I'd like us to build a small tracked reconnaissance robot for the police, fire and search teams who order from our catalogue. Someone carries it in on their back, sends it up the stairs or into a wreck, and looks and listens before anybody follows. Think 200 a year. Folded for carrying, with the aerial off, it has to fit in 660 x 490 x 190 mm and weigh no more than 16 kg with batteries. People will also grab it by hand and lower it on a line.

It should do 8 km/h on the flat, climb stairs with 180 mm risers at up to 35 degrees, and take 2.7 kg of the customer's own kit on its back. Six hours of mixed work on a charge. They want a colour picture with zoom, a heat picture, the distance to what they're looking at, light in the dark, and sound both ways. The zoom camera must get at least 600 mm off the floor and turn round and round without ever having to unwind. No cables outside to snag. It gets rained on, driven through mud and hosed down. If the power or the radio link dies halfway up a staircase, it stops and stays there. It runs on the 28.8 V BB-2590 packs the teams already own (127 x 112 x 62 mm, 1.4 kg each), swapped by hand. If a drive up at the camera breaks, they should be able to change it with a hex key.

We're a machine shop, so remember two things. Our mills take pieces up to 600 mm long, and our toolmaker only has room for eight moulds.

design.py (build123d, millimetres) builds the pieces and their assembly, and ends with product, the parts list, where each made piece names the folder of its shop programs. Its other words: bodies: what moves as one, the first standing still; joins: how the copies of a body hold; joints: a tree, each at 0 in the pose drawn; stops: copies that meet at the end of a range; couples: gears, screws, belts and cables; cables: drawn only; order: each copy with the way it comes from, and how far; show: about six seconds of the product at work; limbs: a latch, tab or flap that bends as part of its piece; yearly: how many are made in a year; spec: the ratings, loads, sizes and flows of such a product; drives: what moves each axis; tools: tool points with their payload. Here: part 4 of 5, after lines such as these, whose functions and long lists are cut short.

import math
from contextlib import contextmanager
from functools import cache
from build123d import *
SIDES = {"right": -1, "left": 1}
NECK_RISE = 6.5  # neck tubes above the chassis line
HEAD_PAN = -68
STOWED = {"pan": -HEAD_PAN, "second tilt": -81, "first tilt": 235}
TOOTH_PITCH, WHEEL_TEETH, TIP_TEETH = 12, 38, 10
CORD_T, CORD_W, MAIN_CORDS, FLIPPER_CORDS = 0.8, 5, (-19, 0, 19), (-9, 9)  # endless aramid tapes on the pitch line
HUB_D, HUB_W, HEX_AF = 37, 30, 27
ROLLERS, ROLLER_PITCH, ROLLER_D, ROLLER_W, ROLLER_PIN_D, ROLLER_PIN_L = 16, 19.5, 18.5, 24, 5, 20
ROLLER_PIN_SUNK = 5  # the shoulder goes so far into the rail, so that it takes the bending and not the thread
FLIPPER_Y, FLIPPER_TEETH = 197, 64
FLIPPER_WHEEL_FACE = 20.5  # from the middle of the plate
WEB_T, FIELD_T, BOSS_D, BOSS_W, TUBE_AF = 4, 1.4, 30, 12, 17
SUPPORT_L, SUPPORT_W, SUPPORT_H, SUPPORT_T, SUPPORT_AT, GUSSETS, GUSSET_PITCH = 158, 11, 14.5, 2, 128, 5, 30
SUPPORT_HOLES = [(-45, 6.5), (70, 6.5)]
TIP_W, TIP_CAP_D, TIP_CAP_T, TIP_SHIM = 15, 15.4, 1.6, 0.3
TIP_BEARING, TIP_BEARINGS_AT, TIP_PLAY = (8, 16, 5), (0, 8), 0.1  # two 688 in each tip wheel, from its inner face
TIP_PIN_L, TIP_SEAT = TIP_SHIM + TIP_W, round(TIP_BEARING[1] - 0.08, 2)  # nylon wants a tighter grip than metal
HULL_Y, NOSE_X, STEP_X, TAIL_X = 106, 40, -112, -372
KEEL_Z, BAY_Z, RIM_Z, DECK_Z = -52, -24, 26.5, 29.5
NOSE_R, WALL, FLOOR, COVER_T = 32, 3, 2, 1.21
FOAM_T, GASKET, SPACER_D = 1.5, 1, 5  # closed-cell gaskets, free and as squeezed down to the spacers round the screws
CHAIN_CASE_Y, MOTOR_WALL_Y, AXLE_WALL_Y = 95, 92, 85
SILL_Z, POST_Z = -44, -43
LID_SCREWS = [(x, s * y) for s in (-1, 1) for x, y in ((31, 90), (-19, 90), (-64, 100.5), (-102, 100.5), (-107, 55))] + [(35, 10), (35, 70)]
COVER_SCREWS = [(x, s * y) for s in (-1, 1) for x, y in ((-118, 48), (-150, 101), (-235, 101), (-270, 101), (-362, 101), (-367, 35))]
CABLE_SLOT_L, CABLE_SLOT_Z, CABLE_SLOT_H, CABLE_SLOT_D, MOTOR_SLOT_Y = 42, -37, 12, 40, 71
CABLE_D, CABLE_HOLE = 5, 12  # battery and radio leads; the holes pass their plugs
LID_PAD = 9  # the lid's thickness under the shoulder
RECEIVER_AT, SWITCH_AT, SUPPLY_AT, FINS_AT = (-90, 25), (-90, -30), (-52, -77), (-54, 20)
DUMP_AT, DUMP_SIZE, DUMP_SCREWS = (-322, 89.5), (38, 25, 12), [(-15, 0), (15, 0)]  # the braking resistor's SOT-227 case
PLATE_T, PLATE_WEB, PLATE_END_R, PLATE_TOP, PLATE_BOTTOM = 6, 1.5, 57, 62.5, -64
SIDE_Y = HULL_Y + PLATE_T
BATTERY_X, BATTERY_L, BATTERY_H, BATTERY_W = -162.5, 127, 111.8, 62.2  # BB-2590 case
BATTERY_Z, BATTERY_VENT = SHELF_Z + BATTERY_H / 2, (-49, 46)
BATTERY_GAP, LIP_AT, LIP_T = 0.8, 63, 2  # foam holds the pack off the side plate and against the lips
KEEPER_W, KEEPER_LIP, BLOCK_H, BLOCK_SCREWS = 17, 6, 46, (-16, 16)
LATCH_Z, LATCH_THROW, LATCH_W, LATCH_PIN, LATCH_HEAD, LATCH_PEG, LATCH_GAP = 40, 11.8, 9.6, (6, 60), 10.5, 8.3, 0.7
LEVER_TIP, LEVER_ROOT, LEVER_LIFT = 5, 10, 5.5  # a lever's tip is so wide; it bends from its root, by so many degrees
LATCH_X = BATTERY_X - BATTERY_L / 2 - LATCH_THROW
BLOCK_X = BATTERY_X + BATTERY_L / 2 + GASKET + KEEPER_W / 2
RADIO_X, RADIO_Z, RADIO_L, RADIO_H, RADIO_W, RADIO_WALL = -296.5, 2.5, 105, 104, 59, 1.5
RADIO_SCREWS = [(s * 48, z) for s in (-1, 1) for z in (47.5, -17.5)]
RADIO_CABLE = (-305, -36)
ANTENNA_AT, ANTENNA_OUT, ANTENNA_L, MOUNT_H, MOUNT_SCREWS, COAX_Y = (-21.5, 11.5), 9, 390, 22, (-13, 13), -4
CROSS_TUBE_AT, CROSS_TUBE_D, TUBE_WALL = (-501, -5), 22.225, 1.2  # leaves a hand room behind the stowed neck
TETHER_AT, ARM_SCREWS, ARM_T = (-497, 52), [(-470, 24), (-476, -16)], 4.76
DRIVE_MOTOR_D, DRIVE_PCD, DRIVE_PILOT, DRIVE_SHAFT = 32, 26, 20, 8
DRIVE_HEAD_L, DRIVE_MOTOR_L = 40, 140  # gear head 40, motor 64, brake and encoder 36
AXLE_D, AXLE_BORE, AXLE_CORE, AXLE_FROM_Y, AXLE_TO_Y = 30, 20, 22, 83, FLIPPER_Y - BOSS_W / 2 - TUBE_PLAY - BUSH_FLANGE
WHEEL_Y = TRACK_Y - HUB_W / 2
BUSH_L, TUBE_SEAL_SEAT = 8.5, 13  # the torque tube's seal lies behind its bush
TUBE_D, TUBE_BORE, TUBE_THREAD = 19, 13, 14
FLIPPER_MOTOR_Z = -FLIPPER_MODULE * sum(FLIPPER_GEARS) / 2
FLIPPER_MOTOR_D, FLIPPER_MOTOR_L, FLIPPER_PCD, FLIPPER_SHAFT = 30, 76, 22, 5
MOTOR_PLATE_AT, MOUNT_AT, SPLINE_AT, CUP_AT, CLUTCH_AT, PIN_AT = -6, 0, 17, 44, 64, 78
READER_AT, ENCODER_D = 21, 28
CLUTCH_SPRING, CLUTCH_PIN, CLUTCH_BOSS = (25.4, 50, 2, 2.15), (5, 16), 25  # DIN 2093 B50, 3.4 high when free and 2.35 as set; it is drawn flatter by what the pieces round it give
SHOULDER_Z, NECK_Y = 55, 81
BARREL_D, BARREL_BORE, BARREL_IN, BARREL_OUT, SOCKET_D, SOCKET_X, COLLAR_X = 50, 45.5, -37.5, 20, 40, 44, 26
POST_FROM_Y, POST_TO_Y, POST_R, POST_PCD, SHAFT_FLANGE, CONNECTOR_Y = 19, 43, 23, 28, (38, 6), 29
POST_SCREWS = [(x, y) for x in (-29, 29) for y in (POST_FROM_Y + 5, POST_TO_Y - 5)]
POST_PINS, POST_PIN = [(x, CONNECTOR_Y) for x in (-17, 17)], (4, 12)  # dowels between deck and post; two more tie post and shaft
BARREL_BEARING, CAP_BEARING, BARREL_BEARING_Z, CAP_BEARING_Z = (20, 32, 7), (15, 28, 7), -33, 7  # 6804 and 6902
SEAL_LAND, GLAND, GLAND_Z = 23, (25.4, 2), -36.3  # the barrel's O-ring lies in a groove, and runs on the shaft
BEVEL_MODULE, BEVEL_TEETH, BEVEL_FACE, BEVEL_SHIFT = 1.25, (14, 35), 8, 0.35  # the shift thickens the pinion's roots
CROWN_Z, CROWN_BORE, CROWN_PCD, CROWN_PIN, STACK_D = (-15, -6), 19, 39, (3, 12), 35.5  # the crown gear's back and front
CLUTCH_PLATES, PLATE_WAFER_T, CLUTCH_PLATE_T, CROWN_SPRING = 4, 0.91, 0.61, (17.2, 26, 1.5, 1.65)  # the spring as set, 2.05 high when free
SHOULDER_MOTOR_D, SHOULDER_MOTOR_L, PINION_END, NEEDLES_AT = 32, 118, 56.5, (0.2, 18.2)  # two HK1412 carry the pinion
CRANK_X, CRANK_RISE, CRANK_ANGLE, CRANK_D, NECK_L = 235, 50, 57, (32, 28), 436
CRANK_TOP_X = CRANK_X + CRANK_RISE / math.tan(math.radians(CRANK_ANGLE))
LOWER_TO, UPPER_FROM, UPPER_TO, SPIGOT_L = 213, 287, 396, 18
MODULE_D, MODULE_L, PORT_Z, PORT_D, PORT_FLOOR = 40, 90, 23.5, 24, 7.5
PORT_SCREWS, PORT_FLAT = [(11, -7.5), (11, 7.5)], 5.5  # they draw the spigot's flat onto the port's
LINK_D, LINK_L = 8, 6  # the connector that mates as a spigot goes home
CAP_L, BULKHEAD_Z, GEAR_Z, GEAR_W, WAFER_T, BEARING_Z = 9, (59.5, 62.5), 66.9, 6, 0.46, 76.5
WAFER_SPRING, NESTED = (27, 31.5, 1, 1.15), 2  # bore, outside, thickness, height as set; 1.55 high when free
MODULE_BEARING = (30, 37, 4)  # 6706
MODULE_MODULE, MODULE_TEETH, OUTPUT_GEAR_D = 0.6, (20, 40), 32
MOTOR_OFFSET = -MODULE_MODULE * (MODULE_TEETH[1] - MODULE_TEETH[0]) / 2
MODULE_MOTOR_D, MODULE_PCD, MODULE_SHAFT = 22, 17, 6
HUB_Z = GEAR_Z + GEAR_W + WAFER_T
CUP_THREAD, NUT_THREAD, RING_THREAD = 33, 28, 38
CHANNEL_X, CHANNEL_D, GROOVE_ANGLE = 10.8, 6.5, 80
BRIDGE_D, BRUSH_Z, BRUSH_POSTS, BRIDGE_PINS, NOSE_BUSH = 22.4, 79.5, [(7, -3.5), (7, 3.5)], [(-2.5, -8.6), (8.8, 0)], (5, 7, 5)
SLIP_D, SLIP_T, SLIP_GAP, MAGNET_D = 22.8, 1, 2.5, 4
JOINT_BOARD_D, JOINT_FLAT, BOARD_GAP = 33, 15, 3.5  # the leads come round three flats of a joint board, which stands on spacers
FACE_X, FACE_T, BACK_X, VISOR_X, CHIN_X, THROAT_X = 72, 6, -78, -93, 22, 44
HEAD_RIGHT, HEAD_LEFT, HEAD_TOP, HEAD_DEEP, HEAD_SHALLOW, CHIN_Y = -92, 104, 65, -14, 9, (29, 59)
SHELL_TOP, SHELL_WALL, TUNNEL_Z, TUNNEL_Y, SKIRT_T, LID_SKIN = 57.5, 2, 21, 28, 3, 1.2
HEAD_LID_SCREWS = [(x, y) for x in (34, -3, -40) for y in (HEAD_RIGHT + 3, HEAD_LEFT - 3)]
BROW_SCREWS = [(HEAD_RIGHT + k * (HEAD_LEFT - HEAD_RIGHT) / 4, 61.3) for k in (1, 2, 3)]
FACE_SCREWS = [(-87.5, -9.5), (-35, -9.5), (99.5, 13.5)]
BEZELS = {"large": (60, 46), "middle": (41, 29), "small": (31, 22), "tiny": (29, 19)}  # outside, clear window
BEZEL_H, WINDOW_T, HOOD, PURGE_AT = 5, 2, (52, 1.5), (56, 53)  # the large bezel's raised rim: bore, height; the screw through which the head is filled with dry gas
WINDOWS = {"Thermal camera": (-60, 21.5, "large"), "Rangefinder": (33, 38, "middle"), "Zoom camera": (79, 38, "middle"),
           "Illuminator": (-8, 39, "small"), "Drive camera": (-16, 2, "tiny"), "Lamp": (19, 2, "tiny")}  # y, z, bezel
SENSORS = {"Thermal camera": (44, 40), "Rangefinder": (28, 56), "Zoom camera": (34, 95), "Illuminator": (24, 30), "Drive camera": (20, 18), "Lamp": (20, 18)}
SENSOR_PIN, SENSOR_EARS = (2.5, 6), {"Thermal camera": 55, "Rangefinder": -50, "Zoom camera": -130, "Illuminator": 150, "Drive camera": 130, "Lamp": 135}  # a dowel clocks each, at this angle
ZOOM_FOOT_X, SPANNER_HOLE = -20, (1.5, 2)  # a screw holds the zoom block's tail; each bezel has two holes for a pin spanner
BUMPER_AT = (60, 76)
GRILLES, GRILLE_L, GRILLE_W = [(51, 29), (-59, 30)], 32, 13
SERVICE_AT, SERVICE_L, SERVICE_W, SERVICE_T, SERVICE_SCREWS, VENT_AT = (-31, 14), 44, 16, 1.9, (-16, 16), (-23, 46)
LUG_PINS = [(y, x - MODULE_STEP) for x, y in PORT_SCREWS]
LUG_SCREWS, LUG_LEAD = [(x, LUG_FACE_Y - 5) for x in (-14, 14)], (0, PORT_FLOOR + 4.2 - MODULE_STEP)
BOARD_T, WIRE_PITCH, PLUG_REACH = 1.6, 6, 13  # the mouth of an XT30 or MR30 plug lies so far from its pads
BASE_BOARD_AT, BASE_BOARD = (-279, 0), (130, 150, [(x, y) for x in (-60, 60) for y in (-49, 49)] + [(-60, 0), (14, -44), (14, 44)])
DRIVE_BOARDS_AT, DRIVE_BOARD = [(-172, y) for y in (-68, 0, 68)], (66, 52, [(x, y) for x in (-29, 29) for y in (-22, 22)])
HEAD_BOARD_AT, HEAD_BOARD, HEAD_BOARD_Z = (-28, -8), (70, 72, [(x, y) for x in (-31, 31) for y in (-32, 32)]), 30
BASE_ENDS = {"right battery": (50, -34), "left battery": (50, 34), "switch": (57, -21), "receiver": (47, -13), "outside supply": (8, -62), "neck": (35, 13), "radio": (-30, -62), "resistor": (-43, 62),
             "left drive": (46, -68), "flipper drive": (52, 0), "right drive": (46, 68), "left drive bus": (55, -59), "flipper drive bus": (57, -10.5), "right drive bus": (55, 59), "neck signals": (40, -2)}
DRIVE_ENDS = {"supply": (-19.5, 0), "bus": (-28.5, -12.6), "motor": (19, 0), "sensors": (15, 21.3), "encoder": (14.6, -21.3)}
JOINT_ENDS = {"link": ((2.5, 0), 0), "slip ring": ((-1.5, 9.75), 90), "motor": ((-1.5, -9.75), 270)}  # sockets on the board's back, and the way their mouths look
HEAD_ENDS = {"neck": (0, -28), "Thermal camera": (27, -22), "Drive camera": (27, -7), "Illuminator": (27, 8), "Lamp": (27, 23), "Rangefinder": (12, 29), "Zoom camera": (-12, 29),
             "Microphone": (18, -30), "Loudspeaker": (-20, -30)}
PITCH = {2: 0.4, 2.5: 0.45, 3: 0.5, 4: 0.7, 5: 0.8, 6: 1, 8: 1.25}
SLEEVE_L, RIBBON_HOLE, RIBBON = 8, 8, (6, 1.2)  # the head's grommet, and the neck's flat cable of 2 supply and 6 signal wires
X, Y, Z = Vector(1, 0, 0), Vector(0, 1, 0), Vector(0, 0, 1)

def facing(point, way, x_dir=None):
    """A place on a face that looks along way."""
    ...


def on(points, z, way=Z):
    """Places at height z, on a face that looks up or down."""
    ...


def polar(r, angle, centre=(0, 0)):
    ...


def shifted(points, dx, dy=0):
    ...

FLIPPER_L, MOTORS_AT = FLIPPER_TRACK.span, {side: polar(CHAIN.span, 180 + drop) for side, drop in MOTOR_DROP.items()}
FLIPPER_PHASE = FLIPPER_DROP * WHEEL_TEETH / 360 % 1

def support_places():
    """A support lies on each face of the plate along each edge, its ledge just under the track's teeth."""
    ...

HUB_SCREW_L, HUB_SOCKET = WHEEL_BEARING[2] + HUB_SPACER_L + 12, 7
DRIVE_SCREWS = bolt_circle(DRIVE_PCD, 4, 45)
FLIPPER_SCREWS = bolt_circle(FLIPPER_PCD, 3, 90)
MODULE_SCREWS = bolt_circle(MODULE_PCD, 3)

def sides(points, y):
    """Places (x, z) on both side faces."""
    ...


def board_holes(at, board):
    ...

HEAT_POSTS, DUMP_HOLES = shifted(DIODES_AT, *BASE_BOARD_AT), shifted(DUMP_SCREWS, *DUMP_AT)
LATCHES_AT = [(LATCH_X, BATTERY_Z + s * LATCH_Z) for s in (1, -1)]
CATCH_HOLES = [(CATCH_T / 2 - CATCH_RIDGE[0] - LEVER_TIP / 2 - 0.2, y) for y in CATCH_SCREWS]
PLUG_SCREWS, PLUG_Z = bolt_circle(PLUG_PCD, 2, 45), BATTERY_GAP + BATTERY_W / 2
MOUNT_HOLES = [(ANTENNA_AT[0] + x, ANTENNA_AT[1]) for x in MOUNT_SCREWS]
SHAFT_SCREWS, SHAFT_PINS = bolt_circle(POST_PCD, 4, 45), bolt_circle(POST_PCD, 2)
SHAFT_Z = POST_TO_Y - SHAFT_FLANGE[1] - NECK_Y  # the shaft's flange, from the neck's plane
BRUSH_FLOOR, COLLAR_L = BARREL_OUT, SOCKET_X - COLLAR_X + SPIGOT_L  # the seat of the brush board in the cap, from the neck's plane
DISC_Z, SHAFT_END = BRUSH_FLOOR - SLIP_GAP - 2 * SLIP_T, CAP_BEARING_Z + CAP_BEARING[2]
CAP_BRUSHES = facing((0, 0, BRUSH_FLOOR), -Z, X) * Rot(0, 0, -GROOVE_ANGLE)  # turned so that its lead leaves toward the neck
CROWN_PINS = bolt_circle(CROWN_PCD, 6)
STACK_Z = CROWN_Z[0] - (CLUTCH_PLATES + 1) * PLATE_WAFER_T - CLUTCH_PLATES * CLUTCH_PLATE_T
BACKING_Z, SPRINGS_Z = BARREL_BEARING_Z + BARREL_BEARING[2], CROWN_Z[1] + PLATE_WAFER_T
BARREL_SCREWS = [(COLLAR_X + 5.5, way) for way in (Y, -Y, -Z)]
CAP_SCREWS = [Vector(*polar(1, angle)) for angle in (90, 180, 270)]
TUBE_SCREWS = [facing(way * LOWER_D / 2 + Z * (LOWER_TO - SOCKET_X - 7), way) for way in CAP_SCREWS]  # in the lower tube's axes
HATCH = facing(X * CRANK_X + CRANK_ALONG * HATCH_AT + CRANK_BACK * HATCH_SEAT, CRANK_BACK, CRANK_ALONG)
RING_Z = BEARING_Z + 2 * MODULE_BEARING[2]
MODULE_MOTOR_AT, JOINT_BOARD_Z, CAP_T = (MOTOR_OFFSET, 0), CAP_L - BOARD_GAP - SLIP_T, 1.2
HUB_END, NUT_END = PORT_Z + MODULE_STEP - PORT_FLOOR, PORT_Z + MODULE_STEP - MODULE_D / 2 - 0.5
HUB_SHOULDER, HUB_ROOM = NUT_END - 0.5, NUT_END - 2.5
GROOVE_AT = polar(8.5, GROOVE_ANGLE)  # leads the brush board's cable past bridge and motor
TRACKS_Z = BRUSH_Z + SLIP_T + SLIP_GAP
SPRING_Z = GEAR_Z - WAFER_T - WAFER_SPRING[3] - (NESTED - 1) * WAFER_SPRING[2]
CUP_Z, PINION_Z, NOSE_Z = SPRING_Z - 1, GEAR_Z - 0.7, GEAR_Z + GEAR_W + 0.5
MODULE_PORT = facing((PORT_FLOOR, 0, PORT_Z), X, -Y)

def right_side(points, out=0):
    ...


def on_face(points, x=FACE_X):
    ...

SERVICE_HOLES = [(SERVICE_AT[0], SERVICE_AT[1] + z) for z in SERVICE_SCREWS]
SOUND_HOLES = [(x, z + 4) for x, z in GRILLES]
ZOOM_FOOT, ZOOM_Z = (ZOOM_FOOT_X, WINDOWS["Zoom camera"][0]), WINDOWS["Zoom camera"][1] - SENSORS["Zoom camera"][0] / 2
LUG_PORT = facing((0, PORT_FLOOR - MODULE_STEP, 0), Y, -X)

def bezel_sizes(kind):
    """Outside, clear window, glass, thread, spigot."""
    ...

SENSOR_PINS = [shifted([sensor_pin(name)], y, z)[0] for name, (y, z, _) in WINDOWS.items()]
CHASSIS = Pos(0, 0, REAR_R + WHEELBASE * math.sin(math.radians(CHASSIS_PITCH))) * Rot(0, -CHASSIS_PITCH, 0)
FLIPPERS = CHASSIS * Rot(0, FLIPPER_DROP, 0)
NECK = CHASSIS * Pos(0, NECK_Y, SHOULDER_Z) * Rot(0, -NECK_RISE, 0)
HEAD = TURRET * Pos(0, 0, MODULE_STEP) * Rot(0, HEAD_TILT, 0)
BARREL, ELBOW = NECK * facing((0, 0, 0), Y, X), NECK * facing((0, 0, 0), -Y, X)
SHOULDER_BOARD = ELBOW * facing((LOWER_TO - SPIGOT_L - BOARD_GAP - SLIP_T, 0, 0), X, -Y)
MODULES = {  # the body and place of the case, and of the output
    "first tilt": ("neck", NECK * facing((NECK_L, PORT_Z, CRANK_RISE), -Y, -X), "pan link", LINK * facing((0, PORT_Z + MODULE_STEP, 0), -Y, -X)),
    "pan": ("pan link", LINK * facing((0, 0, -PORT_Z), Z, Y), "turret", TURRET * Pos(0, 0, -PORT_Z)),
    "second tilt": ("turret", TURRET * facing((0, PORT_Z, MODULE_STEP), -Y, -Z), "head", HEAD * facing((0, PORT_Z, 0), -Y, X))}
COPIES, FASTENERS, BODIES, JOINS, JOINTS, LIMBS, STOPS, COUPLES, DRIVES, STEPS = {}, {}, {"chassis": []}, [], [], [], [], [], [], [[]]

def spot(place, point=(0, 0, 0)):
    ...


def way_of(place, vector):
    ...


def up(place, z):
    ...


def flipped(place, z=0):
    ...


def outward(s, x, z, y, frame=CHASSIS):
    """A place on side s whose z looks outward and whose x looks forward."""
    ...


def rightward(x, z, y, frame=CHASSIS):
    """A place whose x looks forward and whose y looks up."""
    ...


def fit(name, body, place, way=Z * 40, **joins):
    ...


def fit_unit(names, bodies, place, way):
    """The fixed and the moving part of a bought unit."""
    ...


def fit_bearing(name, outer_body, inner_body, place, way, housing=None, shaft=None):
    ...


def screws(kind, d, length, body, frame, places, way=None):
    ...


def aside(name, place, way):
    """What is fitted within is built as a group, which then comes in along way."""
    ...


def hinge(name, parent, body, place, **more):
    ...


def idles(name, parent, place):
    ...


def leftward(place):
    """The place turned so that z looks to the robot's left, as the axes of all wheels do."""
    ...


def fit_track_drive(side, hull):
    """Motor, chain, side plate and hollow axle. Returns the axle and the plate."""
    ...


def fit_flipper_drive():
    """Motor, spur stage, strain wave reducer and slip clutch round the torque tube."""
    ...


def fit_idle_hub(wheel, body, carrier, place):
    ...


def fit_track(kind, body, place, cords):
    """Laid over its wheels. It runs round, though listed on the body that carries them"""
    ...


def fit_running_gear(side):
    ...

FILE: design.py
def fit_flipper(side, axle):
    s, drive, outer = SIDES[side], side + " drive", side + " flipper wheel"
    axis, middle = lambda y: outward(s, 0, 0, y), rightward(0, 0, s * FLIPPER_Y, FLIPPERS)
    fit("Wheel spacer", drive, axis(WHEEL_Y + HUB_W), Z * 55)
    driver = fit("Flipper wheel", drive, flipped(axis(FLIPPER_Y - FLIPPER_WHEEL_FACE)), Z * -50)
    fit("Tube seal", drive, axis(AXLE_TO_Y - TUBE_SEAL_SEAT), Z * 35, press=axle)
    fit("Tube bush", drive, axis(AXLE_TO_Y), Z * 30, press=axle)
    tips = []
    with aside(side + " flipper", axis(0), Z * 45):
        fit("Flipper plate", "flippers", middle)
        for place in support_places():
            fit("Track support", "flippers", middle * place, Z * 25)
            screws("Button", 3, 5, "flippers", middle * place, on(SUPPORT_HOLES, SUPPORT_T))
        for face, name, pin_name in ((s, "inner", "Tip nut"), (-s, "outer", "Tip sleeve")):
            seat_at = middle * facing((FLIPPER_L, 0, face * WEB_T / 2), Z * face, polar(1, FLIPPER_PHASE * 360 / TIP_TEETH))
            tip = f"{side} {name} tip wheel"
            with aside(tip, seat_at, Z * 25):
                wheel = fit("Tip wheel", tip, up(seat_at, TIP_PIN_L))
                for z, way in zip(TIP_BEARINGS_AT, (-15, 15)):
                    fit_bearing("Tip bearing", tip, "flippers", up(seat_at, TIP_SHIM + z), Z * way, wheel)
                fit(pin_name, "flippers", seat_at, Z * 25)
                fit("Tip shim", "flippers", seat_at, Z * -10)
            tips.append((tip, wheel))
            idles(tip, "flippers", leftward(up(seat_at, TIP_W / 2)))
        screws("Countersunk", 4, 30, "flippers", seat_at, [Pos(0, 0, TIP_PIN_L)])
    belt = fit_track("Flipper", "flippers", middle, FLIPPER_CORDS)
    fit("Hub spacer", "flippers", axis(FLIPPER_Y + BOSS_W / 2), Z * 25)
    face = axis(FLIPPER_Y + FLIPPER_WHEEL_FACE)
    with aside(outer, face, Z * 30):
        wheel = fit("Flipper wheel", outer, face)
        fit_idle_hub(wheel, outer, "flippers", face)
    fit("Hub screw", "flippers", face, Z * 35)  # with thread locker, as the flippers turn both ways; it is listed as no join
    idles(outer, "flippers", leftward(face))
    COUPLES.extend({"follows": joint, "drive": side + " track", "between": [tip, driver], "belt": belt} for joint, tip in tips)
    COUPLES.append({"follows": outer, "drive": tips[1][0], "between": [wheel, tips[1][1]], "belt": belt})


def fit_battery_contact(side, plate):
    s = SIDES[side]
    block = outward(s, BLOCK_X, BATTERY_Z, SIDE_Y)
    with aside(side + " battery contact", block, Z * 90):
        mouth = block * facing((-KEEPER_W / 2, 0, PLUG_Z), -X, Y)
        fit("Contact block", "chassis", block)
        plug = fit("Battery plug", "chassis", mouth, Z * 20)
        screws("Countersunk", 3, 10, "chassis", mouth, on(PLUG_SCREWS, 0))
        fit("Plug gasket", "chassis", mouth, Z * 20, glue=plug)
    screws("Cap", 4, 20, "chassis", block, on([(0, y) for y in BLOCK_SCREWS], 15))
    fit("Battery pad", "chassis", outward(s, BATTERY_X, BATTERY_Z, HULL_Y + PLATE_WEB), Z * 20, glue=plate)
    post = outward(s, LATCH_X, BATTERY_Z, SIDE_Y)
    catch = fit("Latch catch", "chassis", post, Z * 80)
    screws("Countersunk", 3, 12, "chassis", post, on(CATCH_HOLES, -PLATE_T, -Z))
    return catch


def fit_battery(side, plate, catch):
    """With each lever lifted over the catch and swung back, the pack slides 6.5 off its plug and lifts out."""
    s = SIDES[side]
    fit("Battery", "chassis", outward(s, BATTERY_X, BATTERY_Z, SIDE_Y + BATTERY_GAP), [X * -6.5, Z * 110])
    for (x, z), level, hand in zip(LATCHES_AT, ("upper", "lower"), (s, -s)):
        name, place = f"{side} {level} latch", outward(s, x, z, SIDE_Y)
        fit("Latch washer", "chassis", place, Z * 80)
        latch = fit("Battery latch" if hand > 0 else "Mirrored battery latch", name, place, Z * 80)
        fit("Latch screw", "chassis", up(place, LATCH_PIN[1]), Z * 80)
        hinge(name, "chassis", name, place if hand > 0 else flipped(place), range=[0, 90], holds_by=[catch, latch], after={name + " lever": LEVER_LIFT})
        root, ends = (0, hand * LEVER_ROOT, LIP_AT - 1), sorted((hand * LEVER_ROOT, hand * LATCH_Z))
        LIMBS.append({"name": name + " lever", "of": latch, "box": [[-LEVER_TIP, ends[0], LATCH_PIN[1]], [LATCH_THROW, ends[1], LIP_AT + 1]], "at": spot(place, root), "axis": way_of(place, X * hand),
                      "range": [0, LEVER_LIFT]})
        STOPS.extend({"joint": name, "at": angle, "between": [latch, plate]} for angle in (0, 90))


def fit_handle():
    right, left = rightward(0, 0, ARM_T - HULL_Y), rightward(0, 0, HULL_Y)
    with aside("handle", CHASSIS, X * -70):
        cross = fit("Cross tube", "chassis", outward(1, *CROSS_TUBE_AT, ARM_T + 2 - HULL_Y))
        for s in SIDES.values():
            fit("Tube plug", "chassis", outward(s, *CROSS_TUBE_AT, HULL_Y - ARM_T), Z * 25, glue=cross)
        fit("Tether arm", "chassis", right, Z * 20)
        fit("Handle arm", "chassis", left, Z * -20)
        screws("Button", 5, 12, "chassis", CHASSIS, sides([CROSS_TUBE_AT], HULL_Y))
        fit("Tether post", "chassis", flipped(right * Pos(TETHER_AT)), Z * 15)
        screws("Button", 5, 12, "chassis", right, on([TETHER_AT], ARM_T))
    screws("Button", 4, 10, "chassis", CHASSIS, [flipped(place) for place in sides(ARM_SCREWS, HULL_Y - ARM_T)])


def fit_gasket(name, body, face, screws_at):
    """Drawn as cut, so it stands into both faces; the spacers stop the squeeze at a third."""
    fit(name, body, up(face, (GASKET - FOAM_T) / 2), Z * 100)
    for place in on(screws_at, 0):
        fit("Gasket spacer", body, face * place, Z * 100)


def fit_radio():
    """Returns the place of the antenna's jack."""
    box = rightward(RADIO_X, RADIO_Z, -SIDE_Y - GASKET)
    mount = box * Pos(*ANTENNA_AT, RADIO_W)
    jack = mount * facing((0, MOUNT_H / 2, ANTENNA_OUT), Y)
    fit_gasket("Radio gasket", "chassis", up(box, -GASKET), RADIO_SCREWS)
    with aside("radio", box, Z * 80):
        case = fit("Radio box", "chassis", box)
        fit("Small grommet", "chassis", mount * Pos(0, COAX_Y, -RADIO_WALL), Z * 15, press=case)
        fit("Radio", "chassis", up(box, RADIO_W - RADIO_WALL), Z * -70)
        fit("Mount seal", "chassis", mount * Pos(0, COAX_Y, 0.6), Z * 15)
        with aside("antenna mount", mount, Z * 20):
            fit("Antenna mount", "chassis", mount)
            fit("Antenna jack", "chassis", jack, Z * 25)
        screws("Button", 4, 12, "chassis", box, on(MOUNT_HOLES, RADIO_W + 4))
    screws("Countersunk", 3, 12, "chassis", box, on(RADIO_SCREWS, -GASKET - PLATE_T, -Z))
    return jack


def fit_board(name, body, frame, at, sizes, z):
    fit(name, body, frame * Pos(*at, z), Z * 130)
    screws("Button", 3, 6, body, frame, on(board_holes(at, sizes), z + BOARD_T))


def fit_brushes(body, place, screw_l):
    """The contact board of a slip ring."""
    plate = fit("Brush board", body, place, Z * 35)
    fit("Brush block", body, up(place, SLIP_T), Z * 35, solder=plate)
    screws("Cap", 2, screw_l, body, place, on(BRUSH_POSTS, SLIP_T))


def fit_link_plug(body, end, spigot):
    fit("Link plug", body, up(end, -LINK_L - 0.1), Z * 25, glue=spigot)


def fit_slip_disc(body, place, carrier):
    disc = fit("Slip disc", body, place, Z * 30, glue=carrier)
    fit("Encoder magnet", body, up(place, SLIP_T - 2), Z * 30, glue=disc)


def fit_module(name, sense, **limits):
    """A module is wired on the bench and plugged onto the link before it; the cap's screws also clamp that link."""
    parent, case, child, hub_at = MODULES[name]
    rotor, face = name + " motor", case * Pos(MOTOR_OFFSET, 0, BULKHEAD_Z[0])
    with aside(name + " module", case, X * -40):
        housing = fit("Module housing", parent, case)
        motor_case, shaft = fit_unit(["Module motor", "Module motor shaft"], [parent, rotor], face, Z * -70)
        screws("Countersunk", 2, 6, parent, face, on(MODULE_SCREWS, BULKHEAD_Z[1] - BULKHEAD_Z[0]))
        pinion = fit("Module pinion", rotor, case * Pos(MOTOR_OFFSET, 0, PINION_Z), Z * 35, glue=shaft)
        fit("Link socket", parent, case * MODULE_PORT, Z * 25, glue=housing)
        with aside(name + " bridge", case, Z * 40):
            bridge = fit("Pinion bridge", parent, case)
            fit("Nose bush", parent, case * Pos(MOTOR_OFFSET, 0, NOSE_Z), Z * 15, press=bridge)
            for place in on(BRIDGE_PINS, BRUSH_Z + SLIP_T - 20):
                fit("Dowel 2.5x20", parent, case * place, Z * 25, press=bridge)
        fit_brushes(parent, up(case, BRUSH_Z), 25)
        with aside(name + " output", case, Z * 40):
            hub = fit("Module hub", child, hub_at)
            fit_slip_disc(child, flipped(hub_at, TRACKS_Z + SLIP_T), hub)
            fit_link_plug(child, up(hub_at, HUB_END), hub)
            fit("Clutch wafer", child, up(case, GEAR_Z + GEAR_W), Z * -10)
            ring_gear = fit("Output gear", child, up(case, GEAR_Z), Z * -10)  # listed with the output, though it slips between the wafers under a blow
            fit("Clutch wafer", child, up(case, GEAR_Z - WAFER_T), Z * -10)
            for k in reversed(range(NESTED)):
                fit("Wafer spring", child, up(case, SPRING_Z + k * WAFER_SPRING[2]), Z * -10)
            fit("Clutch cup", child, up(hub_at, CUP_Z), Z * -20)
            for z in (BEARING_Z, BEARING_Z + MODULE_BEARING[2]):
                fit_bearing("Module bearing", parent, child, up(case, z), Z * 50, housing, hub)
        fit("Bearing ring", parent, up(case, RING_Z), Z * 40)  # ring, cup and nut are set with thread locker, which is listed as no join
        fit("Module seal", parent, up(case, MODULE_L - 2.3), Z * 35)
        fit("Hub nut", child, up(hub_at, RING_Z), Z * 40)
    for place in on(PORT_SCREWS, CAP_L - BOARD_GAP):
        fit("Board spacer", parent, case * place, Z * -15)
    fit("Joint board", parent, up(case, JOINT_BOARD_Z), Z * -15)  # its three plugs go in from this side, with the board in its place
    fit("Module cap", parent, case, Z * -15)  # cap and port lie on a film of liquid gasket, which is no piece
    screws("Cap", 3, 20, parent, case, on(PORT_SCREWS, 3.2, -Z))
    axis = up(case, RING_Z)
    hinge(name, parent, child, axis if sense > 0 else flipped(axis), **limits)
    idles(rotor, parent, face if sense > 0 else flipped(face))
    COUPLES.append({"follows": rotor, "drive": name, "ratio": MODULE_TEETH[1] / MODULE_TEETH[0], "between": [pinion, ring_gear]})
    DRIVES.append({"joint": name, "by": [motor_case, shaft], "rated": 3.6, "peak": 5.4, "speed": 60})


def fit_shoulder():
    post, axis = rightward(0, SHOULDER_Z, POST_TO_Y), outward(1, 0, SHOULDER_Z, NECK_Y)
    holder = fit("Shoulder post", "chassis", post)
    fit("Collar plug", "chassis", CHASSIS * Pos(0, CONNECTOR_Y, DECK_Z), Z * -20, glue=holder)
    for place in on(SHAFT_PINS, SHAFT_Z - POST_PIN[1] / 2):
        fit("Dowel 4x12", "chassis", axis * place, Z * 20, press=holder)
    shaft = fit("Shoulder shaft", "chassis", up(axis, SHAFT_Z), Z * 15)
    screws("Cap", 4, 16, "chassis", post, on(SHAFT_SCREWS, POST_TO_Y - POST_FROM_Y - 8))
    with aside("barrel", BARREL, Z * 45):
        barrel = fit("Shoulder barrel", "neck", BARREL)
        fit("Shoulder seal", "neck", up(BARREL, GLAND_Z + GLAND[1] / 2), "wound")  # folded into its groove
        fit_bearing("Barrel bearing", "neck", "chassis", up(BARREL, BARREL_BEARING_Z), Z * 50, barrel, shaft)
    fit("Backing flange", "chassis", up(axis, BACKING_Z), Z * 60)
    for k in range(CLUTCH_PLATES + 1):
        z = STACK_Z + k * (PLATE_WAFER_T + CLUTCH_PLATE_T)
        fit("Shoulder wafer", "chassis", up(axis, z), Z * 55)
        if k < CLUTCH_PLATES:
            fit("Clutch plate", "chassis", up(axis, z + PLATE_WAFER_T), Z * 55)
    with aside("crown", axis, Z * 50):  # crown and plates are listed with the chassis, though they slip under a blow
        crown = fit("Crown gear", "chassis", axis)
        for place in on(CROWN_PINS, CROWN_Z[0] + 4 - CROWN_PIN[1]):
            fit("Dowel 3x12", "chassis", axis * place, Z * -15, press=crown)
    fit("Front wafer", "chassis", up(axis, CROWN_Z[1]), Z * 40)
    nut_z = SPRINGS_Z + 2 * CROWN_SPRING[3]
    fit("Crown spring", "chassis", up(axis, SPRINGS_Z), Z * 40)
    fit("Crown spring", "chassis", flipped(axis, nut_z), Z * -40)
    fit("Clutch nut", "chassis", up(axis, nut_z), Z * 40)  # set by the slip torque, with thread locker, which is listed as no join
    fit_bearing("Cap bearing", "neck", "chassis", up(BARREL, CAP_BEARING_Z), Z * 35, None, shaft)
    fit_slip_disc("chassis", up(axis, DISC_Z), fit("Disc holder", "chassis", up(axis, SHAFT_END), Z * 25, press=shaft))
    with aside("barrel cap", BARREL, Z * 35):  # cap, collar, post and elbow lie on a film of liquid gasket, which is no piece
        fit("Barrel cap", "neck", BARREL)
        fit_brushes("neck", BARREL * CAP_BRUSHES, 4)
    screws("Countersunk", 2.5, 8, "neck", BARREL, [facing(way * BARREL_D / 2 + Z * (BARREL_OUT - 3.5), way) for way in CAP_SCREWS])
    collar_at = BARREL * facing((COLLAR_X, 0, 0), X, Y)
    face = flipped(collar_at, COLLAR_L)
    mesh = Rot(0, 0, 90 + 180 / BEVEL_TEETH[0] - NECK_RISE * BEVEL_TEETH[1] / BEVEL_TEETH[0])
    with aside("shoulder motor", BARREL, X * 45):
        collar = fit("Motor collar", "neck", collar_at)
        fit("Thrust washer", "neck", up(collar_at, PINION_END - COLLAR_X), Z * -40)
        for z in reversed(NEEDLES_AT):
            JOINS.append([fit_unit(["Needle bearing cup", "Needle bearing needles"], ["neck", "shoulder motor"], up(collar_at, z), Z * -40)[0], collar, "press"])
        case, rotor = fit_unit(["Shoulder motor", "Shoulder motor shaft"], ["neck", "shoulder motor"], (face, face * mesh), Z * -60)
        screws("Cap", 3, 40, "neck", collar_at, on(DRIVE_SCREWS, 0, -Z))
        pinion = fit("Bevel pinion", "shoulder motor", up(face, COLLAR_X + COLLAR_L) * mesh, Z * 45, glue=rotor)
    screws("Countersunk", 3, 6, "neck", BARREL, [facing(X * x + way * (SOCKET_D / 2 - 0.2), way) for x, way in BARREL_SCREWS])
    hinge("shoulder", "chassis", "neck", flipped(BARREL), range=[-NECK_RISE - 6, 180 - NECK_RISE], after=STOWED)
    idles("shoulder motor", "neck", face)
    COUPLES.append({"follows": "shoulder motor", "drive": "shoulder", "ratio": -BEVEL_TEETH[1] / BEVEL_TEETH[0], "between": [pinion, crown]})
    DRIVES.append({"joint": "shoulder", "by": [case, rotor], "rated": 18, "peak": 27, "speed": 40, "brake": True})
    return collar


def fit_neck(collar):
    lower = NECK * facing((SOCKET_X, 0, 0), X, Z)
    fit("Lower tube", "neck", lower, Z * 120, glue=collar)
    with aside("crank", NECK, X * 40):  # the board's plugs go in before the elbow enters the tube, where the leads then lie in a coil
        elbow = fit("Neck elbow", "neck", ELBOW)
        for place in on(PORT_SCREWS, SLIP_T):
            fit("Board spacer", "neck", SHOULDER_BOARD * place, Z * -10)
        fit("Joint board", "neck", SHOULDER_BOARD, Z * -10)
        screws("Button", 3, 10, "neck", SHOULDER_BOARD, on(PORT_SCREWS, 0, -Z))
        fit("Elbow hatch", "neck", ELBOW * HATCH, Z * 15, glue=elbow)
    screws("Countersunk", 2.5, 6, "neck", lower, TUBE_SCREWS)
    upper = fit("Upper tube", "neck", NECK * facing((UPPER_FROM, 0, CRANK_RISE), X), Z * 30, glue=elbow)
    tip = NECK * facing((UPPER_TO, 0, CRANK_RISE), X, -Z)
    fit_link_plug("neck", up(tip, NECK_L - PORT_FLOOR - UPPER_TO), fit("Neck end", "neck", tip, Z * 30, glue=upper))


def fit_head():
    with aside("head lug", HEAD, Y * -30):  # its port and its top lie on a film of liquid gasket, which is no piece
        lug = fit("Head lug", "head", HEAD)
        fit("Link socket", "head", HEAD * LUG_PORT, Z * 25, glue=lug)
    with aside("head shell", HEAD, Z * 60):
        shell = fit("Head shell", "head", HEAD)
        for place in right_side(GRILLES, -0.8):
            fit("Grille", "head", HEAD * place, Z * 10, glue=shell)
        for name, place in zip(("Microphone", "Loudspeaker"), right_side(SOUND_HOLES, -SHELL_WALL)):
            fit(name, "head", flipped(HEAD * place), [Z * 5, Y * -50], glue=shell)
        fit("Service cover", "head", HEAD * right_side([SERVICE_AT])[0], Z * 10)
        screws("Button", 3, 5, "head", HEAD, right_side(SERVICE_HOLES, SERVICE_T))
        screws("Button", 3, 4, "head", HEAD, right_side([VENT_AT]))
        fit("Head bumper", "head", HEAD * Pos(*BUMPER_AT, HEAD_SHALLOW), Z * -30, glue=shell)
        fit_board("Head board", "head", HEAD, HEAD_BOARD_AT, HEAD_BOARD, HEAD_BOARD_Z)
    fit("Ribbon grommet", "head", HEAD * Pos(*LUG_LEAD, TUNNEL_Z + SHELL_WALL - SLEEVE_L), Z * 50, press=shell)
    screws("Button", 3, 8, "head", HEAD, on(LUG_SCREWS, TUNNEL_Z + SHELL_WALL))
    screws("Cap", 3, 25, "head", HEAD, on(LUG_PINS, TUNNEL_Z + SHELL_WALL))
    front = HEAD * on_face([(0, 0)])[0]
    with aside("sensors", front, Z * 115):  # faceplate and bezels lie on a film of liquid gasket, which is no piece
        plate = fit("Faceplate", "head", front)
        for place in on(SENSOR_PINS, -FACE_T - SENSOR_PIN[1] / 2):
            fit("Dowel 2.5x6", "head", front * place, Z * -15, press=plate)
        for name, (y, z, kind) in WINDOWS.items():
            place = front * Pos(y, z)
            fit(name, "head", place, Z * -20)
            with aside(name.lower() + " window", place, Z * 15):
                fit(kind.capitalize() + " bezel", "head", place)
                fit(kind.capitalize() + " window seal", "head", up(place, BEZEL_H - 1.6), Z * -20)
                fit(kind.capitalize() + " window", "head", place, Z * -20)
                fit(kind.capitalize() + " window ring", "head", up(place, -1), Z * -20)
    screws("Countersunk", 2.5, 12, "head", front, on(FACE_SCREWS, 0))
    screws("Countersunk", 3, 16, "head", HEAD, on([ZOOM_FOOT], HEAD_SHALLOW, -Z))
    screws("Button", 3, 5, "head", front, on([PURGE_AT], 0))
    fit_gasket("Head gasket", "head", up(HEAD, SHELL_TOP), HEAD_LID_SCREWS)
    fit("Head lid", "head", HEAD, Z * 20)
    screws("Cap", 2.5, 8, "head", HEAD, on(HEAD_LID_SCREWS, SHELL_TOP + GASKET + 1.5))
    screws("Cap", 2.5, 8, "head", front, on(BROW_SCREWS, -3))


def fit_robot():
    hull = fit("Hull", "chassis", CHASSIS)
    axles, plates = zip(*[fit_track_drive(side, hull) for side in SIDES])
    fit_flipper_drive()
    fit_handle()
    catches = [fit_battery_contact(side, plate) for side, plate in zip(SIDES, plates)]  # their leads are plugged in before the covers go on
    jack = fit_radio()
    fit("Braking resistor", "chassis", CHASSIS * Pos(*DUMP_AT, POST_Z), Z * 130)
    screws("Button", 4, 6, "chassis", CHASSIS, on(DUMP_HOLES, POST_Z + 2))
    for place in on(HEAT_POSTS, POST_Z - (GASKET + FOAM_T) / 2):
        fit("Heat pad", "chassis", CHASSIS * place, Z * 130, glue=hull)
    fit_board("Base board", "chassis", CHASSIS, BASE_BOARD_AT, BASE_BOARD, POST_Z)
    for at in DRIVE_BOARDS_AT:
        fit_board("Drive board", "chassis", CHASSIS, at, DRIVE_BOARD, POST_Z)
    fit_gasket("Lid gasket", "chassis", up(CHASSIS, RIM_Z), LID_SCREWS)
    with aside("nose lid", CHASSIS, Z * 70):
        lid = fit("Nose lid", "chassis", CHASSIS)
        fit("Collar socket", "chassis", CHASSIS * Pos(0, CONNECTOR_Y, DECK_Z), Z * -20, glue=lid)
        for place in on(POST_PINS, DECK_Z - POST_PIN[1] / 2):
            fit("Dowel 4x12", "chassis", CHASSIS * place, Z * 20, press=lid)
        fit("Satellite receiver", "chassis", CHASSIS * Pos(*RECEIVER_AT, DECK_Z), Z * 25)
        fit("Main switch", "chassis", CHASSIS * Pos(*SWITCH_AT, DECK_Z), Z * 35)
        fit("Supply socket", "chassis", CHASSIS * Pos(*SUPPLY_AT, DECK_Z), Z * 35)
    screws("Button", 3, 8, "chassis", CHASSIS, on(LID_SCREWS, DECK_Z))
    # The lid's leads have come through the slot by now, and are plugged into the base board while the bay is open
    fit_gasket("Cover gasket", "chassis", up(CHASSIS, BAY_Z), COVER_SCREWS)
    fit("Bay cover", "chassis", up(CHASSIS, BAY_Z + GASKET), Z * 100)
    screws("Button", 3, 8, "chassis", CHASSIS, on(COVER_SCREWS, BAY_Z + GASKET + COVER_T))
    for side, axle in zip(SIDES, axles):
        fit_running_gear(side)
        fit_flipper(side, axle)
    fit("Antenna", "chassis", jack, Z * 90)
    with aside("neck", CHASSIS, Z * 90):
        fit_neck(fit_shoulder())
        # Turned left and tipped back, the head clears the neck over all of this range; looking ahead and not tipped, the controller keeps it from -70 to 190; to fold, it tips the head back by 81 first
        fit_module("first tilt", -1, range=[-120, 235], after={"shoulder": 90 - NECK_RISE, "pan": 90 - HEAD_PAN, "second tilt": -70})
        fit_module("pan", 1)
        fit_module("second tilt", -1, range=[-90, 45], after={"pan": 90 - HEAD_PAN})  # looks straight up with its back away from the first module
        fit_head()
    screws("Cap", 4, 10, "chassis", CHASSIS, on(POST_SCREWS, DECK_Z + 5))
    for side, plate, catch in zip(SIDES, plates, catches):
        fit_battery(side, plate, catch)


fit_robot()


# ---------------------------------------------------------------- cables

FLAT, WIRE_D = RIBBON[1], 0.6  # flat cables, and the rows of loose wires on the joint boards' plugs, are drawn by their thickness


def within(frame, *points):
    return [Vector(spot(frame, point)) for point in points]


def cable(d, finish, body, corners):
    """Straight runs between corners, which are rounded to more than three diameters."""
    r, marks = 3.3 * d, [(corners[0], corners[1] - corners[0])]
    for a, b, c in zip(corners, corners[1:], corners[2:]):
        before, after = (b - a).normalized(), (c - b).normalized()
        half = math.radians(before.get_angle(after)) / 2
        marks += [(b - before * r * math.tan(half), before), (b + after * r * math.tan(half), after)]
        marks[-1:-1] = [(b + (after - before).normalized() * r * (1 / math.cos(half) - 1), before + after)] if half > 0.3 else []
    marks.append((corners[-1], corners[-1] - corners[-2]))
    return {"d": d, "finish": finish, "through": [[body, spot(Pos(point)), way_of(Location(), way.normalized())] for point, way in marks]}

def chassis_cables():
    """A track motor's tail reaches across the nose, so its board is the one on the far side."""
    top, over, plug_z = POST_Z + BOARD_T, BAY_Z - 3.5, POST_Z + BOARD_T + 2.6
    base = lambda name, d: (*shifted([BASE_ENDS[name]], *BASE_BOARD_AT)[0], top + d / 2)
    drive = lambda k, name, d: (*shifted([DRIVE_ENDS[name]], *DRIVE_BOARDS_AT[k])[0], top + d / 2)
    mouth = lambda pads, way=1: (pads[0] + way * PLUG_REACH, pads[1], plug_z)
    gate = lambda y: (STEP_X - 9, y, CABLE_SLOT_Z)
    across = lambda y: [gate(y), (STEP_X - 30, y, over), (STEP_X - 89, y, over)]
    run = lambda d, *corners: cable(d, "black rubber", "chassis", within(CHASSIS, *corners))
    back, high, tail_y = MOTORS_AT["left"][0] - DRIVE_MOTOR_D / 2, CABLE_SLOT_Z + 4, DRIVE_MOTOR_L - MOTOR_WALL_Y
    sensors = lambda k: [(STEP_X - 30, drive(k, "sensors", 2)[1], high), drive(k, "sensors", 2)]
    cables = []
    for k, (side, s) in zip((2, 0), SIDES.items()):
        pack, (x, z), phases_y = mouth(base(side + " battery", 0)), MOTORS_AT[side], DRIVE_BOARDS_AT[k][1]
        thin_y = phases_y + s * -5
        cables += [run(CABLE_D, (BLOCK_X - 0.4, s * (SIDE_Y + PLUG_Z), BATTERY_Z), (BLOCK_X, s * 72, BATTERY_Z), (back - 13, s * 26, CABLE_SLOT_Z), gate(s * 26), (STEP_X - 28, *pack[1:]), pack),
                   run(4, (x - 6, -s * tail_y, z - 5), (x - 6, phases_y, z - 5), (STEP_X + 16, phases_y, CABLE_SLOT_Z - 1), gate(phases_y), mouth(drive(k, "motor", 0))),
                   run(2, (x, -s * tail_y, z + 1), (x, thin_y, z + 1), (STEP_X + 16, thin_y, high), (STEP_X - 11, thin_y, high), *sensors(k))]
    for k, name in enumerate(("left drive", "flipper drive", "right drive")):
        start, end = Vector(base(name + " bus", 2)), Vector(drive(k, "bus", 2))
        cables += [run(3.5, base(name, 3.5), mouth(drive(k, "supply", 0), -1)), run(2, start, (start + end) / 2 + Z * 5, end)]
    radio, neck = (RADIO_X + ANTENNA_AT[0], -SIDE_Y - GASKET - RADIO_W, RADIO_Z + ANTENNA_AT[1] + COAX_Y), mouth(base("neck", 0))
    collar_z, reader_y, (radio_x, radio_z) = DECK_Z - LID_PAD - 2.2, 4 - MOTOR_PLATE_AT, RADIO_CABLE
    flipper_y, between = FLIPPER_MOTOR_L - MOTOR_PLATE_AT - 4, -23  # its leads pass behind the right track motor and under the left one
    supply, supply_y = mouth(base("outside supply", 0)), SUPPLY_AT[1]
    return cables + [
        run(4, (-FLIPPER_MOTOR_D / 2 + 0.5, flipper_y, FLIPPER_MOTOR_Z), (-42, flipper_y, between), (back + 3, flipper_y, between), (back + 3, 0, between), (STEP_X + 14, 0, CABLE_SLOT_Z), gate(0),
            mouth(drive(1, "motor", 0))),
        run(2, (-FLIPPER_MOTOR_D / 2, flipper_y - 6, FLIPPER_MOTOR_Z), (-42, flipper_y - 6, between + 4), (back - 2, flipper_y - 6, between + 4), (back - 2, 20, between + 4), (STEP_X + 14, 20, high),
            (STEP_X - 11, 20, high), *sensors(1)),
        run(2, (-12, reader_y, READER_AT), (-38, reader_y, READER_AT), (-54, 0, READER_AT), (back - 5, -6, READER_AT), (STEP_X + 14, -6, CABLE_SLOT_Z), gate(-6), drive(1, "encoder", 2)),
        run(2, (*SWITCH_AT, DECK_Z - 18), (*SWITCH_AT, -4), (STEP_X + 16, -16, CABLE_SLOT_Z), *across(-16), base("switch", 2)),
        run(3.5, (*SUPPLY_AT, DECK_Z - 18), (*SUPPLY_AT, -2), (STEP_X + 16, supply_y, CABLE_SLOT_Z), gate(supply_y), (STEP_X - 30, supply_y, over), (STEP_X - 110, -68, over),
            (supply[0] + 12, *supply[1:]), supply),
        run(2, (*RECEIVER_AT, DECK_Z - 6), (*RECEIVER_AT, 14), (STEP_X + 10, 12, 4), (STEP_X + 10, -11, CABLE_SLOT_Z + 10), (STEP_X + 10, -11, CABLE_SLOT_Z), *across(-11), base("receiver", 2)),
        run(3.5, (-8.5, CONNECTOR_Y, collar_z), (-45, CONNECTOR_Y, collar_z), (back + 16, CONNECTOR_Y - 8, 21.5), (back - 9, 12, 19), (STEP_X + 18, neck[1], CABLE_SLOT_Z), *across(neck[1]),
            (neck[0] + 12, *neck[1:]), neck),
        run(2, (-7.5, CONNECTOR_Y - 4, collar_z), (-45, CONNECTOR_Y - 6, collar_z), (back + 16, 12, 21.5), (back - 7, 6, 20), (STEP_X + 17, 7, CABLE_SLOT_Z), *across(7), base("neck signals", 2)),
        run(CABLE_D, base("radio", CABLE_D), (radio_x, -85, radio_z), (radio_x, -122, radio_z), (radio_x, -142, -15), (radio_x, radio[1] + RADIO_WALL + 16, -15)),
        run(1.8, (radio[0], radio[1] + RADIO_WALL, radio[2]), (radio[0], radio[1] - ANTENNA_OUT, radio[2]), (radio[0], radio[1] - ANTENNA_OUT, radio[2] + MOUNT_H / 2 - 3)),
        *[run(3, (DUMP_AT[0] + s * 4, *base("resistor", 3)[1:]), (DUMP_AT[0] + s * 6, DUMP_AT[1] - DUMP_SIZE[1] / 2, POST_Z + 9)) for s in (-1, 1)]]


def socket_mouth(name):
    """On a joint board's back: where a plug's wires leave, and where they pass the board's flat."""
    at, angle = JOINT_ENDS[name]
    return (*polar(2, angle, at), -0.9), (*polar(JOINT_FLAT + 1.4 - Vector(at).dot(Vector(*polar(1, angle))), angle, at), -0.9)


def neck_cables():
    """Each ends at a board's socket, a connector or one side of a slip ring, so none has to twist."""
    flat = lambda body, corners: cable(FLAT, "amber plastic", body, corners)
    loom = lambda body, corners: cable(WIRE_D, "amber plastic", body, corners)
    round_edge = lambda name, z: [*socket_mouth(name), (*socket_mouth(name)[1][:2], z)]
    coil = lambda r, start, first, last: [(*polar(r, start + 30 * k), first + (last - first) * k / 10) for k in range(11)]  # slack to draw the elbow out by 60
    beside, lead, tail = SHOULDER_MOTOR_D / 2 + 0.9, BRUSH_FLOOR + 0.7, COLLAR_X + COLLAR_L + SHOULDER_MOTOR_L - LOWER_TO + SPIGOT_L + BOARD_GAP + SLIP_T
    plug_back, socket_r, over = 2 * LINK_L + 0.1, LINK_D / 2 - 0.1, SLIP_T + 2.4
    cables = [
        flat("chassis", within(CHASSIS, (0, CONNECTOR_Y, DECK_Z + 7), (0, CONNECTOR_Y, SHOULDER_Z), (0, NECK_Y - 8, SHOULDER_Z + 2.8), (0, NECK_Y + DISC_Z, SHOULDER_Z + 2.8))),
        loom("neck", within(BARREL, (8.5, 0, lead), (14.4, 0, lead), (16.3, 0, 15.3), (COLLAR_X + 4, 0, 15.3), (COLLAR_X + 14, 0, beside))
             + within(SHOULDER_BOARD, (0, beside, tail + 2.5), *coil(15.5, 120, tail + 2.5, -4), *socket_mouth("slip ring")[::-1])),
        loom("neck", within(SHOULDER_BOARD, (0, -11, tail), *coil(15.5, 300, tail + 2.5, -4), *socket_mouth("motor")[::-1])),
        loom("neck", within(SHOULDER_BOARD, *round_edge("link", over), (6, 0, over))
             + within(ELBOW, (CRANK_X + 6, 6.5, 0), (CRANK_TOP_X - 3, CRANK_RISE - 5, 0), (NECK_L - PORT_FLOOR - plug_back, CRANK_RISE, 0))),
        flat("head", within(HEAD, (*LUG_LEAD, socket_r), (*LUG_LEAD, HEAD_BOARD_Z + 8), (*shifted([HEAD_ENDS["neck"]], *HEAD_BOARD_AT)[0], HEAD_BOARD_Z + BOARD_T + 0.6)))]
    groove = polar(MODULE_MOTOR_D / 2 + 1.2, math.degrees(math.atan2(GROOVE_AT[1], GROOVE_AT[0] - MOTOR_OFFSET)), MODULE_MOTOR_AT)
    for body, case, output, hub in MODULES.values():
        board = up(case, JOINT_BOARD_Z)
        cables += [loom(body, within(board, *round_edge("link", over), (CHANNEL_X, 0, over)) + within(case, (CHANNEL_X, 0, PORT_Z - socket_r))),
                   loom(body, within(board, *round_edge("motor", over + 0.5), (*polar(MODULE_MOTOR_D / 2 - 0.5, -74, MODULE_MOTOR_AT), over + 0.5))),
                   loom(body, within(board, *round_edge("slip ring", over), (*groove, over)) + within(case, (*groove, BULKHEAD_Z[1]), (*GROOVE_AT, BRUSH_Z))),
                   flat(output, within(hub, (0, 2.9, TRACKS_Z + SLIP_T), (0, 1, HUB_END - plug_back)))]
    return cables


def head_cables():
    d, cables = 1.6, []
    end = lambda name, rise=0: (*shifted([HEAD_ENDS[name]], *HEAD_BOARD_AT)[0], HEAD_BOARD_Z + BOARD_T + d / 2 + rise)
    for name, (y, z, _) in WINDOWS.items():
        width, length = SENSORS[name]
        back, deck = FACE_X - FACE_T - length, TUNNEL_Z + SHELL_WALL + 1
        if z > TUNNEL_Z:
            corners = [(back, y, max(z, 38)), (back - 7, y, max(z, 38))]
        else:  # the lower two lead up behind the upper row
            corners = [(back + 3, y, z + width / 2), (back + 3, y / 4 + 1, deck), (back - 22, y / 4 + 1, deck), (back - 36, end(name)[1], end(name, 3)[2])]
        cables.append(cable(d, "black rubber", "head", within(HEAD, *corners, end(name))))
    for name, (x, z), depth in zip(("Microphone", "Loudspeaker"), SOUND_HOLES, (2.7, 4)):
        y, lane = HEAD_RIGHT + SHELL_WALL + depth, HEAD_RIGHT + 9
        corners = [(x - 11, lane, z + 4), (x - 35, lane, z + 4)] if x > 0 else [(x + 8, lane, z)]  # the front one passes between a screw's boss and the thermal camera
        cables.append(cable(d, "black rubber", "head", within(HEAD, (x, y + d / 2, z), *corners, end(name))))
    return cables


# Supply rails
#   28.8 V, 20 A, and 36 A for 5 s: two BB-2590 packs, each through its plug, 20 A fuse and diode on the base board; the diodes are cooled by the hull.
#     A monitor on each pack reads its volts and, over a shunt, its current: the computer counts the charge, warns when it runs low,
#     and holds each pack to 10 A, and 18 A for 5 s. The peaks below are phase currents, at low speed.
#     The supply socket in the nose lid feeds the same rail from a spare pack, through its own 10 A fuse and a diode that keeps its contacts dead otherwise.
#     The main switch is the stop. One pole turns the rail's transistors on. The other feeds the stop line, which runs in each bus cable:
#     without it a drive board's gate supply is off and its brake's circuit is open, and the neck has no supply. So the spring brakes of tracks,
#     flippers and shoulder close with no processor's help, even while the motors keep the rail alive downhill.
#     Each drive also stops by itself when the bus falls silent, and a resistor holds each brake's gate down while its controller is in reset.
#     From 38.6 V down to 37.9 V a comparator switches the braking resistor in: 535 W for a stop, and 80 W for a descent, into the hull.
#   12 V and 5 V, 3 A each, and 3.3 V, 1 A: converters on the base board, for the radio, the computer and the satellite receiver.
#   28.8 V, 5 A in the neck: switched and fused on the base board; collar connector, shoulder slip ring, then from joint board to joint board through
#     each module's slip ring, with the RS-485 bus and Ethernet. Each board makes its own 3.3 V.
#   12 V and 5 V, 3 A each: converters on the head board, for the sensors.
# Loads
#   Track motors (9 A, 15 A peak) and flipper motor (4 A, 10 A peak): a drive board each, with a supply and a bus cable from the base board;
#     one cable carries the phases, and a thin one Hall sensors, encoder and thermistor.
#   Track and flipper brakes: the brake output of each drive board, in that thin cable. Flipper encoder: its own cable to the middle board.
#   Shoulder motor (1.7 A, 2.5 A peak) and brake: the joint board in the lower tube. Module motors (0.5 A): the joint board under each cap. A shunt on each sets the limit.
#   Joint encoders: the chip on each brush board, in the slip ring's cable.
#   Cameras, rangefinder, illuminator, lamp, microphone and loudspeaker: a cable each from the head board.
CABLES = chassis_cables() + neck_cables() + head_cables()


# ---------------------------------------------------------------- what the pieces are

ALLOY, SOFT_ALLOY, STEEL, GEAR_STEEL = "aluminium 7075-T6", "aluminium 6061-T6", "alloy steel 42CrMo4", "hardened alloy steel 16MnCr5"
DARK, GREY, TAN, HARD, BARE = "#2e2f2a anodised aluminium", "#6d675c anodised aluminium", "#a89c8a anodised aluminium", "#55554f hard anodised aluminium", "aluminium"


def made(material, finish, *names, **more):
    return {name: {"folder": name.lower().replace(" ", "_"), "material": material, "finish": finish, **more} for name in names}


def bought(what, material, finish, grams, **more):
    return {"bought": what, "material": material, "finish": finish, "grams": grams, **more}


def thread(male, d, pitch, start, end, at=(0, 0)):
    return {"male": male, "d": d, "pitch": pitch, "from": [*at, start], "to": [*at, end]}


def gear_motor(name, what, grams, holes_at, d):
    return {name: bought(what, "steel", "black steel", grams, threads=[thread(False, d, PITCH[d], 0, -2 * d, at) for at in holes_at]),
            name + " shaft": {"bought": what, "material": "steel", "finish": "bright steel"}}


def bearing(name, what, grams):
    return {name + " outer ring": bought(what, "bearing steel", "bright steel", 0.7 * grams), name + " inner ring": bought(what, "bearing steel", "bright steel", 0.3 * grams)}


def optic(name, what, grams, *more):
    return {name: bought(what, "aluminium", "black aluminium", grams, threads=[thread(True, bezel_sizes(WINDOWS[name][2])[3], 0.5, -1, -FACE_T), *more])}


# The reducer has the large bore, and its parts are drawn without teeth; the bevel gears are case-hardened, with their hubs made to order
REDUCER = "strain wave reducer, hollow cup component set 20, 100 to 1, 40 N m"
NEEDLES, LINK_CONNECTOR = "drawn cup needle bearing HK1412, 14 x 20 x 12", "keyed miniature circular connector, 8 contacts, 5 A"
ZOOM_THREAD = [[0, depth - SENSORS["Zoom camera"][0] / 2, ZOOM_FOOT_X - FACE_X] for depth in (0, 6)]
SHOULDER_SCREWS = {"Roller screw": ((ROLLER_PIN_D, ROLLER_PIN_L + ROLLER_PIN_SUNK, 6), "zinc steel", 6.1), "Clutch screw": ((*CLUTCH_PIN, 6), "zinc steel", 4.7),
                   "Latch screw": ((*LATCH_PIN, 5.5), "blackened steel", 16.5)}
PIECES = {
    **made(ALLOY, DARK, "Hull", "Nose lid", "Right side plate", "Left side plate", "Roller rail", "Flipper plate", "Shoulder post", "Shoulder barrel", "Barrel cap", "Neck elbow",
           "Neck end", "Stub axle", "Drive axle", "Bearing holder", "Tension block", "Wheel spacer", "Hub spacer", "Tether post", "Latch catch"),
    **made(SOFT_ALLOY, DARK, "Top rail", "Radio box", "Antenna mount", "Lower tube", "Upper tube", "Cross tube", "Tube plug", "Tether arm", "Handle arm", "Service cover", "Elbow hatch", "Bay cover"),
    **made("aluminium 5052-H32", DARK, "Grille"),
    **made(SOFT_ALLOY, TAN, "Head shell", "Head lid", "Faceplate"),
    **made(ALLOY, GREY, "Head lug", "Module cap", "Hub insert"),
    **made(ALLOY, TAN, "Tip sleeve", "Tip nut"),
    **made(ALLOY, BARE, "Reducer mount", "Motor plate", "Clutch disc", "Clutch hub", "Clutch ring", "Motor collar", "Reducer housing", "Pressure plate", "Backing flange", "Pinion bridge"),
    **made(ALLOY, HARD, "Axle sprocket"),
    **made(STEEL, "bright steel", "Wave gear", "Flipper pinion", "Module pinion", "Output gear"),
    **made("stainless spring steel 301", "stainless steel", "Clutch plate"),
    **made("phosphor bronze", "bronze", "Clutch wafer", "Shoulder wafer", "Front wafer"),
    **made("phenolic laminate", "brown plastic", "Clutch lining", "Disc holder"),
    **made("PA6", "#3a3935 plastic", "Main wheel", "Flipper wheel", "Tip wheel", "Track support"),
    **made("TPU", "#857a6b plastic", "Main track", "Flipper track"),
    **made("acetal (POM)", "#55554f plastic", "Roller", "Tube bush"),
    **made("acetal (POM)", "black plastic", "Contact block", "Battery latch", "Mirrored battery latch"),
    **made("foam", "black rubber", "Lid gasket", "Cover gasket", "Radio gasket", "Head gasket", "Plug gasket", "Battery pad"),
    **made("FR4", "green", "Base board", "Drive board", "Joint board", "Head board", "Slip disc", "Brush board"),
    **made("stainless steel 420", "stainless steel", "Seal sleeve"),
    **made(ALLOY, HARD, "Torque tube",
           threads=[thread(False, TUBE_THREAD, 1, s * (FLIPPER_Y + BOSS_W / 2 - 0.5), s * (FLIPPER_Y + BOSS_W / 2 - 14.5)) for s in (-1, 1)]),
    **made(STEEL, "nickel", "Shoulder shaft", threads=[thread(True, TUBE_AF, 1, CAP_BEARING_Z - SHAFT_Z, SPRINGS_Z + 2 - SHAFT_Z)]),
    **made(ALLOY, BARE, "Clutch nut", threads=[thread(False, TUBE_AF, 1, 0, 7)]),
    **made(ALLOY, GREY, "Hub screw", threads=[thread(True, TUBE_THREAD, 1, -HUB_SCREW_L, 11 - HUB_SCREW_L)]),
    **made(ALLOY, GREY, "Module housing", threads=[thread(False, RING_THREAD, 0.5, MODULE_L, RING_Z + 1.3)]),
    **made(ALLOY, BARE, "Bearing ring", threads=[thread(True, RING_THREAD, 0.5, 1, MODULE_L - RING_Z)]),
    **made(ALLOY, BARE, "Module hub", threads=[thread(True, CUP_THREAD, 0.5, HUB_Z, BEARING_Z - 0.8), thread(True, NUT_THREAD, 1, RING_Z + 1.7, HUB_SHOULDER)]),
    **made(ALLOY, BARE, "Clutch cup", threads=[thread(False, CUP_THREAD, 0.5, BEARING_Z - 0.7 - CUP_Z, HUB_Z - CUP_Z)]),
    **made(ALLOY, GREY, "Hub nut", threads=[thread(False, NUT_THREAD, 1, 0, NUT_END - RING_Z)]),
    **made(SOFT_ALLOY, "#d8d2c6 anodised aluminium", *[kind.capitalize() + " bezel" for kind in BEZELS]),
    **gear_motor("Drive motor", "brushless planetary gear motor 32 mm, 24 V 220 W, 23 to 1, with spring brake, Hall sensors, encoder and thermistor", 500, DRIVE_SCREWS, 3),
    **gear_motor("Flipper motor", "brushless motor 30 mm, 24 V 100 W, with brake, Hall sensors, encoder and thermistor", 220, FLIPPER_SCREWS, 3),
    **gear_motor("Shoulder motor", "brushless planetary gear motor 32 mm, 24 V 40 W, 411 to 1, high-torque head of 12 N m, 20 N m peak, with brake, Hall sensors and thermistor", 400, DRIVE_SCREWS, 3),
    **gear_motor("Module motor", "brushless planetary gear motor 22 mm, 24 V 8 W, 370 to 1, 5 N m, 6.5 N m peak, with Hall sensors", 110, MODULE_SCREWS, 2),
    "Circular spline": bought(REDUCER, "cast iron", "grey steel", 105),
    "Flexspline": bought(REDUCER, "alloy steel", "bright steel", 56),
    "Wave generator": bought(REDUCER, "bearing steel", "bright steel", 70),
    "Crown gear": bought("case-hardened bevel gear, module 1.25, 35 teeth, bore 19, six pin holes", GEAR_STEEL, "bright steel", 70),
    "Bevel pinion": bought("case-hardened bevel gear, module 1.25, 14 teeth, ground hub 14, bore 8 with flat", GEAR_STEEL, "bright steel", 48),
    "Motor sprocket": bought("sprocket 04C-1, 12 teeth, hub 15, bore 8 with flat", "steel", "blackened steel", 20),
    "Chain": bought("roller chain 04C-1, simplex, 36 pitches, riveted endless", "steel", "steel", 32),
    **bearing("Axle bearing", "ball bearing 6806-2RS, 30 x 42 x 7", 24),
    **bearing("Wheel bearing", "double-row ball bearing 3802-2RS, 15 x 24 x 7", 10),
